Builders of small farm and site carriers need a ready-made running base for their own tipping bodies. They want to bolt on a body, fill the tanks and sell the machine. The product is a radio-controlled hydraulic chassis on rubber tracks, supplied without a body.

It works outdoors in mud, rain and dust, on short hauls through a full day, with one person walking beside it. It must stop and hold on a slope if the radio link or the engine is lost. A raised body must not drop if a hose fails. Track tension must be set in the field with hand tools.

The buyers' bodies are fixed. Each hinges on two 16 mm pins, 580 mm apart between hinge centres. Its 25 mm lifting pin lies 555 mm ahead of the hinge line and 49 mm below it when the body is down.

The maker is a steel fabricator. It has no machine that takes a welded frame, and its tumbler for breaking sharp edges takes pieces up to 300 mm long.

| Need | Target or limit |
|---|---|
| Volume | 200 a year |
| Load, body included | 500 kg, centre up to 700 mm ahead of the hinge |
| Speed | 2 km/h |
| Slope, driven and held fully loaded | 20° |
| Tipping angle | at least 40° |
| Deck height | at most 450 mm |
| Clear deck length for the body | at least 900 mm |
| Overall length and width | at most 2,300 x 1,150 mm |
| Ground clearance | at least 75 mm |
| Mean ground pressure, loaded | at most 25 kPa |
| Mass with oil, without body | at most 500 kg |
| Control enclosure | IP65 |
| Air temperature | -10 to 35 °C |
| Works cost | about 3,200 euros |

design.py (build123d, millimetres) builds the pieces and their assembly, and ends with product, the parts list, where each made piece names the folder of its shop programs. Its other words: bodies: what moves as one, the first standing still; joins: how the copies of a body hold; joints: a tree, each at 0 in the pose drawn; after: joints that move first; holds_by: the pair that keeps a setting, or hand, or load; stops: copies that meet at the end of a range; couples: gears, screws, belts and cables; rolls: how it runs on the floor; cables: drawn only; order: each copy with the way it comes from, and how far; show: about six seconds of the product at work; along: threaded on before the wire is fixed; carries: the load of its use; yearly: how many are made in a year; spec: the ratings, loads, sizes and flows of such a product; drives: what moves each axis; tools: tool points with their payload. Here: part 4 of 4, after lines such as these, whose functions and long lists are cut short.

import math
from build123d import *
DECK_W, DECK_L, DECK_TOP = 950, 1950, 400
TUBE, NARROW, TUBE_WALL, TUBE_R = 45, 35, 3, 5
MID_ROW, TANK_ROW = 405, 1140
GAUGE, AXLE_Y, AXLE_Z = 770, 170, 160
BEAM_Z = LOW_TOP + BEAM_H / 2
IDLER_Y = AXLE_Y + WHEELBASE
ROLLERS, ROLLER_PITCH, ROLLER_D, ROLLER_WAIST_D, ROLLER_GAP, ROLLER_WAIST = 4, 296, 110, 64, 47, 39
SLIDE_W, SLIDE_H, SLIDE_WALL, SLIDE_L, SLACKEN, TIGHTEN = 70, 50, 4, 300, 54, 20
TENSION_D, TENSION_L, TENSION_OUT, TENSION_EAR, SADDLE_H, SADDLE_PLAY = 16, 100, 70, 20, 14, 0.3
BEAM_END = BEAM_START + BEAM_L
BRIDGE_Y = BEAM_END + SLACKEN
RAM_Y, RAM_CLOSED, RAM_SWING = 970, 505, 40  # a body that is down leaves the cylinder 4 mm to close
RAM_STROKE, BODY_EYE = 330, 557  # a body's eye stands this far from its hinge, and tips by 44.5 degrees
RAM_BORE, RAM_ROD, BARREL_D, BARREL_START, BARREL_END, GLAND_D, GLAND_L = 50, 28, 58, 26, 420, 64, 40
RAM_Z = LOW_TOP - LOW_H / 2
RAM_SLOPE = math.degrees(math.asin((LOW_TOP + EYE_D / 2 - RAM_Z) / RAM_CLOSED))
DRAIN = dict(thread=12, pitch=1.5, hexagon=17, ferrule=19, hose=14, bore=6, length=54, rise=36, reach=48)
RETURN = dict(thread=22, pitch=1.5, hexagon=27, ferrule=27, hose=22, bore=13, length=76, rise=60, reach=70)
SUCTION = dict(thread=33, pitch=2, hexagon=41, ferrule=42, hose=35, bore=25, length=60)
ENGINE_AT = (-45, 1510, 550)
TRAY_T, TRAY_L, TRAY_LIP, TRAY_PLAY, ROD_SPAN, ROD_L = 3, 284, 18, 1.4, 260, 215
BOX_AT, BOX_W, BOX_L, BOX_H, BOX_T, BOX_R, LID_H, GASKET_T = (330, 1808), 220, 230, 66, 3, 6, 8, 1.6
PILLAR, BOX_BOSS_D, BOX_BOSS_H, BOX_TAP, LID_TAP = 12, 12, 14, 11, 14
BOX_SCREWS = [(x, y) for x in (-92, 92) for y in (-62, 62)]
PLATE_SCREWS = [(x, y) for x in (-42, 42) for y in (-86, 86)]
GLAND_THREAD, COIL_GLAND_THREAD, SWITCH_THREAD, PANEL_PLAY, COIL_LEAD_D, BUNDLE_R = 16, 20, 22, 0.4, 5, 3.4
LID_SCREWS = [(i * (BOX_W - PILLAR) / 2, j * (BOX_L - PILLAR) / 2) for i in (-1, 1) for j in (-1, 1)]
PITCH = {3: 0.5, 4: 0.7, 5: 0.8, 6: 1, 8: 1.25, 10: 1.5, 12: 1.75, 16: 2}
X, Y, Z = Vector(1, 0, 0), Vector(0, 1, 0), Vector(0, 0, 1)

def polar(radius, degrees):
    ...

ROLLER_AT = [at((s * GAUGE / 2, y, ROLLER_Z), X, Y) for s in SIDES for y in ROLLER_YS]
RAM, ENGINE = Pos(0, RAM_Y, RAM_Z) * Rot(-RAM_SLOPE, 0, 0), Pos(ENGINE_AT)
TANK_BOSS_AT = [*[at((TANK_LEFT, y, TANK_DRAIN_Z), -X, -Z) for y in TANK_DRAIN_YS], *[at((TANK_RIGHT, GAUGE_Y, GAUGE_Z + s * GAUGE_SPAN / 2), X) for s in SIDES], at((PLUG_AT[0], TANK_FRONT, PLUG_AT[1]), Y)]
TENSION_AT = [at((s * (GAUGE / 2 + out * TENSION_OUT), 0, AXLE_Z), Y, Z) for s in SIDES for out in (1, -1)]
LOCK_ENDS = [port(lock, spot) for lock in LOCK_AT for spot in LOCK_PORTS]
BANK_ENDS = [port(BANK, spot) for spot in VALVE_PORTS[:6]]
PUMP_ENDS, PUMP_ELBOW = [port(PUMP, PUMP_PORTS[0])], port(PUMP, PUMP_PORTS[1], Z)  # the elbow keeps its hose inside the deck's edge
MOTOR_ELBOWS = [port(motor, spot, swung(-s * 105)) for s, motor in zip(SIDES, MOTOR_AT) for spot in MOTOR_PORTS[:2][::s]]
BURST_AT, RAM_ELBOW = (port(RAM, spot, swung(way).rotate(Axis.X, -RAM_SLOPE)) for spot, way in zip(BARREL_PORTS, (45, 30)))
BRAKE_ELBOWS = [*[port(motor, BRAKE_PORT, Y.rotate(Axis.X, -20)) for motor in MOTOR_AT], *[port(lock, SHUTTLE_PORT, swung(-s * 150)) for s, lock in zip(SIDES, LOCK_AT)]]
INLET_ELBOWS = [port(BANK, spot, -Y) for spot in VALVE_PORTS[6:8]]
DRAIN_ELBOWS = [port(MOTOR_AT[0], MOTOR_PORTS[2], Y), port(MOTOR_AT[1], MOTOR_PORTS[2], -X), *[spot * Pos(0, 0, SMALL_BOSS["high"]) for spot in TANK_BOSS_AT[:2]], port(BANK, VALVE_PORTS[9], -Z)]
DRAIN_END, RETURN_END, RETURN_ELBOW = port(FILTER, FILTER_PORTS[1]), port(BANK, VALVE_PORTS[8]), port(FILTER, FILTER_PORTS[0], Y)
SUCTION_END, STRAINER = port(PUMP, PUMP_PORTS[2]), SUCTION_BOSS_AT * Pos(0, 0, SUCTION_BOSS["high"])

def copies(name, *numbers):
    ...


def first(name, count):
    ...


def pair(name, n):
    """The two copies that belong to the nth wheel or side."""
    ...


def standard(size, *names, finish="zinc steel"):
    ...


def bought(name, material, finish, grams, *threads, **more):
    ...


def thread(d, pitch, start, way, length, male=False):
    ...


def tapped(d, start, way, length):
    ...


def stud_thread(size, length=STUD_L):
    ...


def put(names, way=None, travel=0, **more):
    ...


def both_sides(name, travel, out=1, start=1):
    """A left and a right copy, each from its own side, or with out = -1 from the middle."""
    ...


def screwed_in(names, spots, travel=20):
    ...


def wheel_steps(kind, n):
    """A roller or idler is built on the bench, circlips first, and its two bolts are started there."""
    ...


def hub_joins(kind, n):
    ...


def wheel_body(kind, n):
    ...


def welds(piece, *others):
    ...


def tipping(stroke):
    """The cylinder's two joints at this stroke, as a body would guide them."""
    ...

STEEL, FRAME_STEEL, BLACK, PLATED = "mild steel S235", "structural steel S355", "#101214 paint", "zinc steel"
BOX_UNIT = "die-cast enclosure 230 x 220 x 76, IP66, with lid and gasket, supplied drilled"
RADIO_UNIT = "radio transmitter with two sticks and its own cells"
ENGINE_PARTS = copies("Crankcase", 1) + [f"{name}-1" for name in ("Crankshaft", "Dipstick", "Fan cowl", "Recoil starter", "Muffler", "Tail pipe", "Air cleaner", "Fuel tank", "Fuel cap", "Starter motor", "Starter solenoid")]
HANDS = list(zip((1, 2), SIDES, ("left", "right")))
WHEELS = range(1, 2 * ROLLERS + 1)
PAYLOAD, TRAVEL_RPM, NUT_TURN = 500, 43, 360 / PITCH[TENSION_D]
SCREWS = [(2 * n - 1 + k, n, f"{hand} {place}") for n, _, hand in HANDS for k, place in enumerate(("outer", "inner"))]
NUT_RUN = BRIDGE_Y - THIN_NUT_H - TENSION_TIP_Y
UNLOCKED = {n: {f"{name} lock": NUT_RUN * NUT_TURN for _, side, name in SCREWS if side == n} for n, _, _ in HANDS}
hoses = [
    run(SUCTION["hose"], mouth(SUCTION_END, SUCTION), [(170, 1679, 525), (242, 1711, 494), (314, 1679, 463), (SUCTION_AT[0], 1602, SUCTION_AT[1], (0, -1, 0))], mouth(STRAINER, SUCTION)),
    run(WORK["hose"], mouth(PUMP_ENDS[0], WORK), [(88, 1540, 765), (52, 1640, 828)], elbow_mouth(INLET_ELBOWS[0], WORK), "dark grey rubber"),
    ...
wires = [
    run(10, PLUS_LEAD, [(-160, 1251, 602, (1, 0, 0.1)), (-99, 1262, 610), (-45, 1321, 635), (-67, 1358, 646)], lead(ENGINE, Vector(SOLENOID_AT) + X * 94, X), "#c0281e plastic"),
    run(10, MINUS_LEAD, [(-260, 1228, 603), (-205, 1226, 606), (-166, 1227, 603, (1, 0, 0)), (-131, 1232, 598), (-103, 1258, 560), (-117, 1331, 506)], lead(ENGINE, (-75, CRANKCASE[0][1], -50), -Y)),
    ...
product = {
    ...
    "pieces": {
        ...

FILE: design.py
        **{name: bought("elbow hose end DN6 with stud M12 x 1.5", "steel", PLATED, 85, stud_thread(DRAIN)) for name in ("Drain elbow", "Brake elbow")},
        "Drain end": bought("straight hose end DN6 with stud M12 x 1.5", "steel", PLATED, 70, stud_thread(DRAIN)),
        "Return end": bought("straight hose end DN13 with stud M22 x 1.5", "steel", PLATED, 200, stud_thread(RETURN)),
        "Return elbow": bought("elbow hose end DN13 with stud M22 x 1.5", "steel", PLATED, 260, stud_thread(RETURN)),
        "Suction end": bought("straight hose end DN25 with stud M33 x 2", "steel", PLATED, 250, stud_thread(SUCTION)),
        "Battery": bought("lead-acid starter battery 12 V 60 Ah, BCI group 86", "PP", "#2c302e plastic", 14500),
        "Minus clamp": bought("battery terminal clamp", "brass", "brass", 50),
        "Plus clamp": bought("battery terminal clamp with 20 A fuse for the controls", "brass", "brass", 60),
        "Control box": bought(BOX_UNIT, "aluminium", "#6f7a82 paint", 930, *[tapped(5, (x, y, 0), Z, BOX_TAP) for x, y in BOX_SCREWS],
                              *[tapped(5, (x, y, BOX_BOSS_H), -Z, BOX_TAP) for x, y in PLATE_SCREWS], *[tapped(4, (x, y, BOX_H), -Z, LID_TAP) for x, y in LID_SCREWS]),
        "Box lid": bought(BOX_UNIT, "aluminium", "#6f7a82 paint", 440),

        "Lid gasket": bought(BOX_UNIT, "rubber EPDM", "black rubber", 6),
        "Receiver": bought("radio receiver 12 V 2 W, eight relay outputs and two stop relays that open on stop or loss of signal", "ABS", "black plastic", 180),
        "Key switch": bought("key switch 12 V 20 A, off-run-start, IP65", "zinc", "chrome", 70, thread(SWITCH_THREAD, 1.5, (0, 0, 0), -Z, 12, True)),
        "Stop button": bought("emergency stop button 12 V 20 A, twist release, IP65", "PA6", "#d02020 plastic", 60, thread(SWITCH_THREAD, 1.5, (0, 0, 0), -Z, 12, True)),
        "Switch nut": bought("panel nut M22 x 1.5", "brass", "chrome", 8, thread(SWITCH_THREAD, 1.5, (0, 0, 0), Z, 5)),
        "Throttle actuator": bought("throttle actuator 12 V 10 W with Bowden cable", "aluminium", "#58595b paint", 260, thread(GLAND_THREAD, 1.5, (0, 0, 0), -Z, 10, True)),
        "Antenna": bought("dome antenna 433 MHz", "ABS", "#9a9a94 plastic", 40, thread(GLAND_THREAD, 1.5, (0, 0, 0), -Z, 10, True)),
        "Gland nut": bought("gland lock nut M16 x 1.5", "brass", "chrome", 4, thread(GLAND_THREAD, 1.5, (0, 0, 0), Z, 4)),
        "Coil gland": bought("cable gland M20 x 1.5 with insert for three 5 mm leads", "PA6", "black plastic", 10, thread(COIL_GLAND_THREAD, 1.5, (0, 0, 0), -Z, 8, True)),
        "Coil gland nut": bought("gland lock nut M20 x 1.5", "brass", "chrome", 6, thread(COIL_GLAND_THREAD, 1.5, (0, 0, 0), Z, 5)),
        "Transmitter": bought(RADIO_UNIT, "PA6", "#f0b030 plastic", 1000),
        "Transmitter panel": bought(RADIO_UNIT, "PA6", "black plastic", 200),
        "Transmitter hoop": bought(RADIO_UNIT, "aluminium", "white paint", 40),
        "Roller seal": bought("shaft seal DIN 3760 28 x 47 x 7", "rubber NBR", "black rubber", 14),
        "Idler seal": bought("shaft seal DIN 3760 32 x 52 x 7", "rubber NBR", "black rubber", 17),
        "Roller circlip": bought("internal circlip DIN 472 47 x 1.75", "spring steel", "blackened steel", 7, flexible=True),
        "Idler circlip": bought("internal circlip DIN 472 52 x 2", "spring steel", "blackened steel", 8, flexible=True),
        "Cylinder circlip": bought("external circlip DIN 471 25 x 1.2", "spring steel", "blackened steel", 2, flexible=True),
        **standard("BEARING 6204", "Roller inner ring", "Roller outer ring", finish="steel"),
        **standard("BEARING 6205", "Idler inner ring", "Idler outer ring", finish="steel"),
        **standard("ISO4017 M12x25", "Roller bolt", "Idler bolt"),
        **standard(f"ISO4017 M{TENSION_D}x{TENSION_L}", "Tension screw"),
        **standard(f"ISO4035 M{TENSION_D}", "Lock nut"),
        **standard("ISO4762 M12x45", "Motor screw", finish="blackened steel"),
        **standard("ISO4017 M10x20", "Guard bolt", finish="blackened steel"),
        **{f"{place} spring washer": bought(f"spring washer DIN 127 M{d}", "spring steel", "blackened steel", grams)
           for d, grams, places in ((12, 4, ("Roller", "Idler", "Motor")), (10, 2.5, ("Guard", "Tank")), (8, 1.6, ("Bell", "Pump", "Bank"))) for place in places},
        **standard("ISO7040 M10", "Mount nut", "Foot nut"),
        **standard("ISO7089 M10", "Foot washer"),
        **standard("ISO4762 M6x40", "Valve screw", finish="blackened steel"),
        **standard("ISO4026 M6x12", "Coupling set screw", finish="blackened steel"),
        **standard("ISO4762 M8x30", "Bell screw", "Pump screw"),
        **standard("ISO4017 M10x20", "Tank bolt"),
        **standard("ISO4762 M6x16", "Filter screw"),
        **standard("ISO4017 M8x20", "Bank bolt"),
        **standard(f"ROD M6x{ROD_L}", "Battery rod", finish="blackened steel"),
        **standard("ISO4032 M6", "Rod nut"),
        **standard("ISO7040 M6", "Cover nut"),
        **standard("ISO7089 M6", "Rod washer"),
        **standard("STANDOFF M3x10", "Standoff"),
        **standard("ISO7045 M3x6", "Board screw"),
        **standard("ISO4762 M5x16", "Box screw"),
        **standard("ISO4762 M5x12", "Plate screw"),
        **standard("ISO4762 M5x8", "Receiver screw"),
        **standard("ISO4762 M4x20", "Lid screw"),
        **standard("ISO4762 M6x12", "Relay screw"),
        **standard("GLAND M16", "Cable gland", finish="black plastic"),
    },
    "bodies": {
        "frame": [],
        **{f"{hand} sprocket": [f"{name}-{n}" for name in ("Sprocket", "Motor shaft", "Shaft key", "End washer", "End nut")] for n, _, hand in HANDS},
        **{f"{hand} fork": [*[f"{name}-{n}" for name in ("Fork slide", "Fork bridge", "Idler axle")],
                            *[copy for name in ("Fork arm", "Idler inner ring", "Idler sleeve", "Idler spring washer", "Idler bolt") for copy in pair(name, n)]] for n, _, hand in HANDS},
        **{f"{name} {part.lower()}": [f"{part}-{k}"] for k, _, name in SCREWS for part in ("Tension screw", "Lock nut")},
        **{f"{hand} idler": wheel_body("Idler", n) for n, _, hand in HANDS},
        **{f"roller {n}": wheel_body("Roller", n) for n in WHEELS},
        "cylinder": ["Cylinder barrel-1", "Burst valve-1", "Hose elbow-5"],
        "rod": ["Piston rod-1", "Rod eye-1"],
        "crank": ["Crankshaft-1", "Coupling-1", "Spider-1", "Pump hub-1", *first("Coupling set screw", 2), "Pump shaft-1"],
    },
    # Welds are MIG: butt welds at the mitres and flush faces, fillets elsewhere, oil-tight on the tank and round the filter pad's bore. Beads are not drawn
    # Skirts and fork arms are welded on dummy axles. The cradle is bonded with foam tape, which leaves the lid tight.
    # A sprocket slides onto its taper by hand, and the nut, at 200 N m, draws it tight with no force on the motor's bearings. The taper's grip carries 670 N m, so the key doesn't hammer.
    # Valve, filter, relay, box, plate, board and set screws and the battery rods' plain nuts are set with thread locker.
    # The transmitter is worked in the hand, and only parked in its cradle. A bearing is drawn as two rings without its balls and shields
    "joins": [
        *[join for n, _, _ in HANDS for join in (
            *welds(f"Skirt-{n}", *first("Low cross member", 3)),
            *welds(f"Track beam-{n}", f"Skirt-{n}", f"Skirt-{n + 2}", f"Tension lug-{n}", *copies("Beam knee", n, n + 2, n + 4)),
            *welds(f"Tension lug-{n}", *copies("Skirt", n, n + 2)),
            *welds(f"Motor plate-{n}", f"Skirt-{n}", "Low cross member-1", f"Motor brace-{n}"),
            *welds("Low cross member-1", f"Guard pad-{n}", f"Motor brace-{n}", f"Valve shelf-{n}", f"Post-{n}", f"Beam knee-{n}"),
            *welds("Low cross member-2", f"Cylinder lug-{n}", f"Post-{n + 2}", f"Beam knee-{n + 2}"),
            *welds("Low cross member-3", f"Cylinder lug-{n}", f"Post-{n + 4}", f"Beam knee-{n + 4}"),
            *welds(f"Inner rail-{n}", *copies("Post", n, n + 2, n + 4), *first("Centre cross tube", 3), *copies("Outer cross tube", n, n + 2, n + 4), *first("End tube", 2), "Hose bar-1"),
            *welds(f"Outer rail-{n}", *copies("Outer cross tube", n, n + 2, n + 4), *first("End tube", 2), *copies("Corner gusset", 3 * n - 2, 3 * n - 1, 3 * n)),
            *welds(f"Outer cross tube-{n}", *copies("Corner gusset", 3 * n - 1, 3 * n)),
            *welds("End tube-1", f"Corner gusset-{3 * n - 2}", f"Hinge stub-{n}", *pair("Stub gusset", n)),
            *welds(f"Hinge stub-{n}", f"Hinge bush-{n}", *pair("Stub gusset", n)),
            *welds(f"Fork bridge-{n}", f"Fork slide-{n}", *pair("Fork arm", n)),
            *hub_joins("Idler", n))],
        *welds("Corner gusset-7", "Outer rail-1", "Outer cross tube-3"),
        *welds("Engine bearer-1", *copies("Centre cross tube", 2, 3), "Tank bearer-1", "Engine plate-1"),
        *welds("Inner rail-1", "Engine plate-1", "Battery tray-1"), *welds("Inner rail-2", "Tank bearer-1"), *welds("Battery tray-1", "Outer cross tube-3"),
        *welds("Hose bar-1", "Hose plate-1", "Tank seat-1"), *welds("Tank seat-1", "Centre cross tube-2"), *welds("Tank seat-2", "Outer rail-2", "Outer cross tube-4"),
        *welds("Console table-1", *first("Console leg", 4)), *welds("Console leg-1", "Centre cross tube-3"), *welds("Console leg-2", "Outer cross tube-6"), *welds("End tube-2", *copies("Console leg", 3, 4)),
        *welds("Tank rear wall-1", "Tank base-1", "Tank front wall-1", "Tank baffle-1", "Tank lid-1", *first("Small boss", 2)),
        *welds("Tank front wall-1", "Tank base-1", "Tank baffle-1", "Tank lid-1", *copies("Small boss", 3, 4, 5), "Suction boss-1"),
        *welds("Tank lid-1", "Filter pad-1", "Filler neck-1"), ["Radio cradle-1", "Box lid-1", "glue"],
        *[join for n in WHEELS for join in hub_joins("Roller", n)],
        *[[standoff, "Mounting plate-1", "press"] for standoff in first("Standoff", 4)],
        ["Cylinder circlip-1", "Cylinder pin-1", "snap"], ["Plus clamp-1", "Battery-1", "clamp"], ["Minus clamp-1", "Battery-1", "clamp"], ["Transmitter-1", "Radio cradle-1", "rests"],
    ],
    # A new track is tight within 10 mm of the place as drawn; the rest of the forward range takes up wear. A fork's two screws are turned alike, and the track holds it against them.
    "joints": [
        *[joint for n, s, hand in HANDS for joint in (
            {"name": f"{hand} track", "type": "hinge", "on": "frame", "moves": f"{hand} sprocket", "at": [s * GAUGE / 2, AXLE_Y, AXLE_Z], "axis": [-1, 0, 0]},
            {"name": f"{hand} tension", "type": "slide", "on": "frame", "moves": f"{hand} fork", "at": [s * GAUGE / 2, BEAM_END, BEAM_Z], "axis": [0, 1, 0], "range": [-SLACKEN, TIGHTEN],
             "after": UNLOCKED[n]},
            {"name": f"{hand} idler", "type": "hinge", "on": f"{hand} fork", "moves": f"{hand} idler", "at": [s * GAUGE / 2, IDLER_Y, AXLE_Z], "axis": [-1, 0, 0]})],
        *[joint for (k, n, name), spot in zip(SCREWS, TENSION_AT) for joint in (
            {"name": f"{name} adjuster", "type": "hinge", "on": "frame", "moves": f"{name} tension screw", "at": list(spot.position + Y * BRIDGE_Y), "axis": [0, -1, 0],
             "range": [-SLACKEN * NUT_TURN, TIGHTEN * NUT_TURN], "after": UNLOCKED[n], "holds_by": [f"Lock nut-{k}", f"Fork bridge-{n}"]},
            {"name": f"{name} lock", "type": "screw", "on": f"{name} tension screw", "moves": f"{name} lock nut", "at": list(spot.position + Y * BRIDGE_Y), "axis": [0, -1, 0],
             "pitch": PITCH[TENSION_D], "range": [0, NUT_RUN * NUT_TURN]})],
        *[{"name": f"roller {n}", "type": "hinge", "on": "frame", "moves": f"roller {n}", "at": list(spot.position), "axis": [-1, 0, 0]} for n, spot in zip(WHEELS, ROLLER_AT)],
        {"name": "cylinder swing", "type": "hinge", "on": "frame", "moves": "cylinder", "at": [0, RAM_Y, RAM_Z], "axis": [-1, 0, 0], "range": [0, RAM_SWING], "holds_by": "load"},
        {"name": "tipping stroke", "type": "slide", "on": "cylinder", "moves": "rod", "at": list((RAM * Pos(0, -BARREL_END, 0)).position), "axis": [0, *polar(1, 180 - RAM_SLOPE)], "range": [0, RAM_STROKE]},
        {"name": "engine", "type": "hinge", "on": "frame", "moves": "crank", "at": list(ENGINE_AT), "axis": [-1, 0, 0]},
    ],
    "stops": [
        *[stop for n, _, hand in HANDS for stop in ({"joint": f"{hand} tension", "at": -SLACKEN, "between": [f"Fork bridge-{n}", f"Track beam-{n}"]},
                                                    {"joint": f"{hand} tension", "at": TIGHTEN, "between": [f"Fork bridge-{n}", f"Tension screw-{2 * n - 1}"]})],
        {"joint": "cylinder swing", "at": 0, "between": ["Rod eye-1", "Low cross member-1"]},
        {"joint": "cylinder swing", "at": RAM_SWING, "between": ["Cylinder barrel-1", "Cylinder lug-1"]},
        *[{"joint": "tipping stroke", "at": end, "between": ["Piston rod-1", "Cylinder barrel-1"]} for end in (0, RAM_STROKE)],
    ],
    "couples": [couple for n, _, hand in HANDS for couple in (
        {"follows": f"{hand} tension", "drive": f"{hand} outer adjuster", "ratio": 1 / NUT_TURN, "between": [f"Fork bridge-{n}", f"Tension screw-{2 * n - 1}"]},
        {"follows": f"{hand} inner adjuster", "drive": f"{hand} tension", "ratio": NUT_TURN, "between": [f"Tension screw-{2 * n}", f"Fork bridge-{n}"]},
        {"follows": f"{hand} idler", "drive": f"{hand} track", "between": [f"Idler-{n}", f"Sprocket-{n}"], "belt": f"Track-{n}"},
        *[{"follows": f"roller {k}", "drive": f"{hand} track", "between": [f"Roller-{k}", f"Sprocket-{n}"], "belt": f"Track-{n}"} for k in WHEELS[ROLLERS * (n - 1):ROLLERS * n]])],
    # Peak: both reliefs open at 16 MPa take 23.8 N m, under the engine's 25, so blocked tracks don't stall it.
    # A brake is released by the shuttle on the supply side of its counterbalance valve, and closes when the spool centres or the engine stops; 20 degrees with full load asks 200 N m of it.
    # With the tracks at rest the cylinder has one pump section to itself; a full body asks 24 kN as it starts to rise. The check valve holds it up, and the burst valve catches it if the hose fails.
    "drives": [
        *[{"joint": f"{hand} track", "by": [f"Travel motor-{n}", f"Motor shaft-{n}"], "rated": 500, "peak": 600, "speed": TRAVEL_RPM * 6, "brake": True} for n, _, hand in HANDS],
        {"joint": "tipping stroke", "by": ["Cylinder barrel-1", "Piston rod-1"], "rated": 28000, "peak": 31000, "speed": 50},
        {"joint": "engine", "by": ["Crankcase-1", "Crankshaft-1"], "rated": 21.7, "peak": 25, "speed": 3600 * 6},
    ],
    "rolls": {"along": [0, 1, 0], "wheels": [["left track", "Sprocket-1"], ["right track", "Sprocket-2"]], "driven_by": "left track"},
    "tools": [{"on": "Centre cross tube-1", "at": [0, MID_ROW + TUBE / 2, DECK_TOP], "payload_kg": PAYLOAD}],
    "carries": [{"on": [*first("Inner rail", 2), *first("Outer rail", 2)], "newtons": PAYLOAD * 9.81}],
    # Oil: tank, strainer, pump, two pressure hoses, valve bank, return filter; 14 l/min a section, 16 MPa at most. Each motor has two hoses by way of a counterbalance valve, a brake line and a case drain.
    # Pressure hoses are SAE 100R17, 21 MPa, and bend to R 65 (DN10) and R 50 (DN6). Level driving with full load puts about 1 kW into the oil, which tank, motors and hoses shed at 60 K.
    # 12 V battery rail, 150 A: the two 10 mm leads feed the starter and earth the crankcase; the alternator charges through them. The start relay switches the solenoid's 30 A from the starter's stud.
    # 12 V control rail, 20 A fuse at the plus clamp: a lead to the stop button, on through the key switch to the driver board's supply header, with the start wire (0.15 A, the relay's coil) beside it;
    # the return runs by the engine harness to the crankcase and the minus lead. Behind the board's 15 A fuse it feeds the receiver, by a ten-core lead.
    # 12 V drive rail, 7 A, behind the board's two master relays in series, each held in only by its own stop relay in the receiver: six coils of 2 A, three at most at a time, each by a transistor and its own two-core lead,
    # and the stop solenoid (1 A, must be live to run) by the engine harness. The stop button, the transmitter's stop and loss of signal each centre all spools, stop the engine and so close the brakes.
    # The receiver feeds the throttle actuator (1 A) and takes the antenna's coaxial lead.
    "cables": hoses + wires,
    # The cylinder's lugs are welded on first, and drilled and reamed in line before the skirts shut the way along their axis.
    # Frame, forks and tank are each welded and painted before anything is screwed to them. Hoses and leads go in last, before the lids and covers over them are closed
    "order": [
        put(first("Low cross member", 3)), put(first("Cylinder lug", 2), Z, 150), put(first("Guard pad", 2), -Y, 40), *both_sides("Skirt", 60), *both_sides("Track beam", 150), *both_sides("Skirt", 60, start=3), put(first("Beam knee", 6), Z, 80),
        put(first("Tension lug", 2), Z, 120), put(first("Motor plate", 2), -Y, 420), put(first("Motor brace", 2), Z, 150), put(first("Valve shelf", 2), Z, 120),
        put(first("Post", 6), Z, 120), put(first("Inner rail", 2), Z, 60), put(first("Centre cross tube", 3), Z, 60), put("Engine bearer-1", Z, 60), put("Tank bearer-1", Z, 60),
        put(first("Outer cross tube", 6), Z, 60), *both_sides("Outer rail", 60), put("End tube-1", -Y, 60), put("End tube-2", Y, 60), put(first("Corner gusset", 7), Z, 60),
        put(first("Hinge stub", 2), -Y, 60), *both_sides("Hinge bush", 60), put(first("Stub gusset", 4), -Y, 150), put("Hose bar-1", Z, 60), put("Hose plate-1", -Y, 300), put(first("Tank seat", 2), Z, 60),
        put(["Engine plate-1", "Battery tray-1"], Z, 60), put(first("Console leg", 4), Z, 60), put("Console table-1", Z, 60),
        put(first("Battery rod", 2), Z, 40), put(copies("Rod nut", 1, 2), -Z, 60), put(copies("Rod nut", 3, 4), Z, 220),
        *[step for n in WHEELS for step in (wheel_steps("Roller", n), put(f"@roller {n}", -Z, 130))],
        *[step for n, s, hand in HANDS for step in (
            wheel_steps("Idler", n),
            {"group": f"{hand} fork", "steps": [put(f"Fork bridge-{n}"), put(f"Fork slide-{n}", -Y, 40), put(pair("Fork arm", n), Y, 40),
                                                put(pair("Tension screw", n), Y, 120), put(pair("Lock nut", n), -Y, 80), put(f"@idler {n}", Y, 260)]},
            put(f"@{hand} fork", Y, 320),
            put([f"Travel motor-{n}", f"Motor shaft-{n}"], -X * s, 130), *[put(copies(name, *range(4 * n - 3, 4 * n + 1)), -X * s, 200) for name in ("Motor spring washer", "Motor screw")],
            put(f"Shaft key-{n}", Z, 40), put(f"Sprocket-{n}", X * s, 130), *[put(f"{name}-{n}", X * s, 80) for name in ("End washer", "End nut")])],
        put(["Left motor guard-1", "Right motor guard-1"], -Z, 200),
        *[{"put": pair(name, n), "path": [[0, -100, 0], [-s * 190, 0, 0], [0, 0, 400]]} for name in ("Guard spring washer", "Guard bolt") for n, s, _ in HANDS],
        put(first("Track", 2), in_place="wound"),  # endless, and levered on from the side with the idler wound back
        *[{"put": [f"Drain elbow-{n}"], "path": [[0, 0, 50], [-s * 140, 0, 0], [0, 0, 300]]} for n, s, _ in HANDS], *screwed_in(first("Brake elbow", 2), BRAKE_ELBOWS),
        {"put": ["Cylinder barrel-1", "Piston rod-1", "Rod eye-1"], "path": [[0, 0, 100], [0, -20, 0]]}, put("Cylinder pin-1", -X, 80), put("Cylinder circlip-1", X, 40),
        {"put": first("Counterbalance valve", 2) + first("Valve cartridge", 4), "from": [0, 0, 1], "travel": 100}, put(first("Valve screw", 4), Z, 60), put(copies("Brake elbow", 3, 4), -Z, 60),
        put(first("Rubber mount", 4), Z, 60), put(first("Mount nut", 4), -Z, 40),
        {"group": "power pack", "steps": [put(ENGINE_PARTS), put("Start relay-1", -Y, 100), put("Relay screw-1", -Y, 100), put(["Coupling-1", "Spider-1", "Pump hub-1"], X, 80), put("Coupling set screw-1", -Z, 40),
                                          put("Bell housing-1", X, 120), put(first("Bell spring washer", 4), X, 120), put(first("Bell screw", 4), X, 120),
                                          put(["Pump-1", "Pump shaft-1"], X, 60), put(first("Pump spring washer", 2), X, 200), put(first("Pump screw", 2), X, 200), put("Coupling set screw-2", -Z, 60)]},
        put("@power pack", Z, 400), put(first("Foot washer", 4), Z, 20), put(first("Foot nut", 4), Z, 20),
        {"group": "tank", "steps": [put("Tank base-1"), put("Tank rear wall-1", Z, 400), put("Tank front wall-1", Z, 400), put("Tank baffle-1", Z, 400), put("Tank lid-1", Z, 40),
                                    put(["Filter pad-1", "Filler neck-1"], Z, 40), *screwed_in(first("Small boss", 5), TANK_BOSS_AT, 60), put("Suction boss-1", Y, 60),
                                    put(["Return filter-1", "Filter lid-1", "Filter plug-1"], Z, 220), put(first("Filter screw", 4), Z, 100), put("Filler cap-1", Z, 80), put("Sight gauge-1", X, 60),
                                    put(first("Banjo bolt", 2), X, 60), put("Drain plug-1", Y, 60), put("Suction strainer-1", Y, 140)]},
        put("@tank", Z, 600), put(first("Tank spring washer", 4), Z, 40), put(first("Tank bolt", 4), Z, 40),
        put(["Valve bank-1", *first("Coil plug", 6)], Z, 260), put(first("Bank spring washer", 4), -Z, 40), put(first("Bank bolt", 4), -Z, 40),
        *screwed_in(first("Hose end", 15), LOCK_ENDS + BANK_ENDS + PUMP_ENDS), *screwed_in([*first("Hose elbow", 8), "Burst valve-1"], [*MOTOR_ELBOWS, RAM_ELBOW, *INLET_ELBOWS, PUMP_ELBOW, BURST_AT]),
        *screwed_in(copies("Drain elbow", 3, 4, 5), DRAIN_ELBOWS[2:]), *screwed_in(["Drain end-1", "Return elbow-1", "Suction end-1"], [DRAIN_END, RETURN_ELBOW, SUCTION_END]),
        {"put": ["Return end-1"], "path": [[0, -80, 0], [0, 0, 300]]},
        {"put": ["Battery-1"], "path": [[0, 0, 20], [0, -300, 0]]}, {"put": ["Battery frame-1"], "path": [[0, 0, 25], [0, -300, 0]]}, put(["Minus clamp-1", "Plus clamp-1"], Z, 25),
        {"put": ["Battery cover-1"], "path": [[0, 0, 25], [0, -300, 0]]},
        put(first("Rod washer", 2), Z, 30), put(first("Cover nut", 2), Z, 30),
        {"group": "panel", "steps": [put("Mounting plate-1"), put(first("Standoff", 4), -Z, 20), put(["Driver board-1", "Receiver-1"], Z, 40), put(first("Board screw", 4) + first("Receiver screw", 2), Z, 60)]},
        {"group": "box", "steps": [put("Control box-1"), put(first("Cable gland", 2), -Y, 40), put(first("Gland nut", 2), Y, 20),
                                   put("Coil gland-1", -Y, 40), put("Coil gland nut-1", Y, 20), put("Coil gland-2", Y, 40), put("Coil gland nut-2", -Y, 20), put("@panel", Z, 100), put(first("Plate screw", 4), Z, 100),
                                   put(["Key switch-1", "Stop button-1"], Y, 60), *[{"put": [nut], "path": [[0, -36, 0], [0, 0, 60]]} for nut in first("Switch nut", 2)]]},
        put("@box", Z, 200), put(first("Box screw", 4), -Z, 40),
        {"group": "lid", "steps": [put(["Box lid-1", "Lid gasket-1"]), put("Radio cradle-1", Z, 40), put(["Throttle actuator-1", "Antenna-1"], Z, 40), put(copies("Gland nut", 3, 4), -Z, 40)]},
        put("@lid", Z, 150), put(first("Lid screw", 4), Z, 120),
        put(["Transmitter-1", "Transmitter panel-1", *first("Transmitter hoop", 2)], Z, 150),
    ],
    "show": [
        {"move": {"left track": 360, "right track": 360, "engine": 3600}, "seconds": 1.5, "steady": True},
        *[{"move": {**tipping(stroke), "engine": 3600 + 1440 * k}, "seconds": 0.45, "steady": True} for k, stroke in enumerate((4.5, 25, 120, RAM_STROKE, 120, 25, 4.5), 1)],
        {"move": {"cylinder swing": 0, "tipping stroke": 0, "engine": 14400}, "seconds": 0.3},
        {"move": {"left track": 0, "right track": 0, "engine": 18000}, "seconds": 1.5, "steady": True},
    ],
    # The mass is an estimate, with oil and without a body.
    "spec": {"size": [DECK_W, 2050, None], "grams": 445000, "volts": 12,
             "flows": [{"of": "hydraulic oil", "bar": 0.3, "in": list((RETURN_ELBOW * Pos(RETURN["reach"] - 5, 0, RETURN["rise"])).position), "out": list((STRAINER * Pos(0, 0, SUCTION["length"] - 5)).position), "bore": 9}]},
}
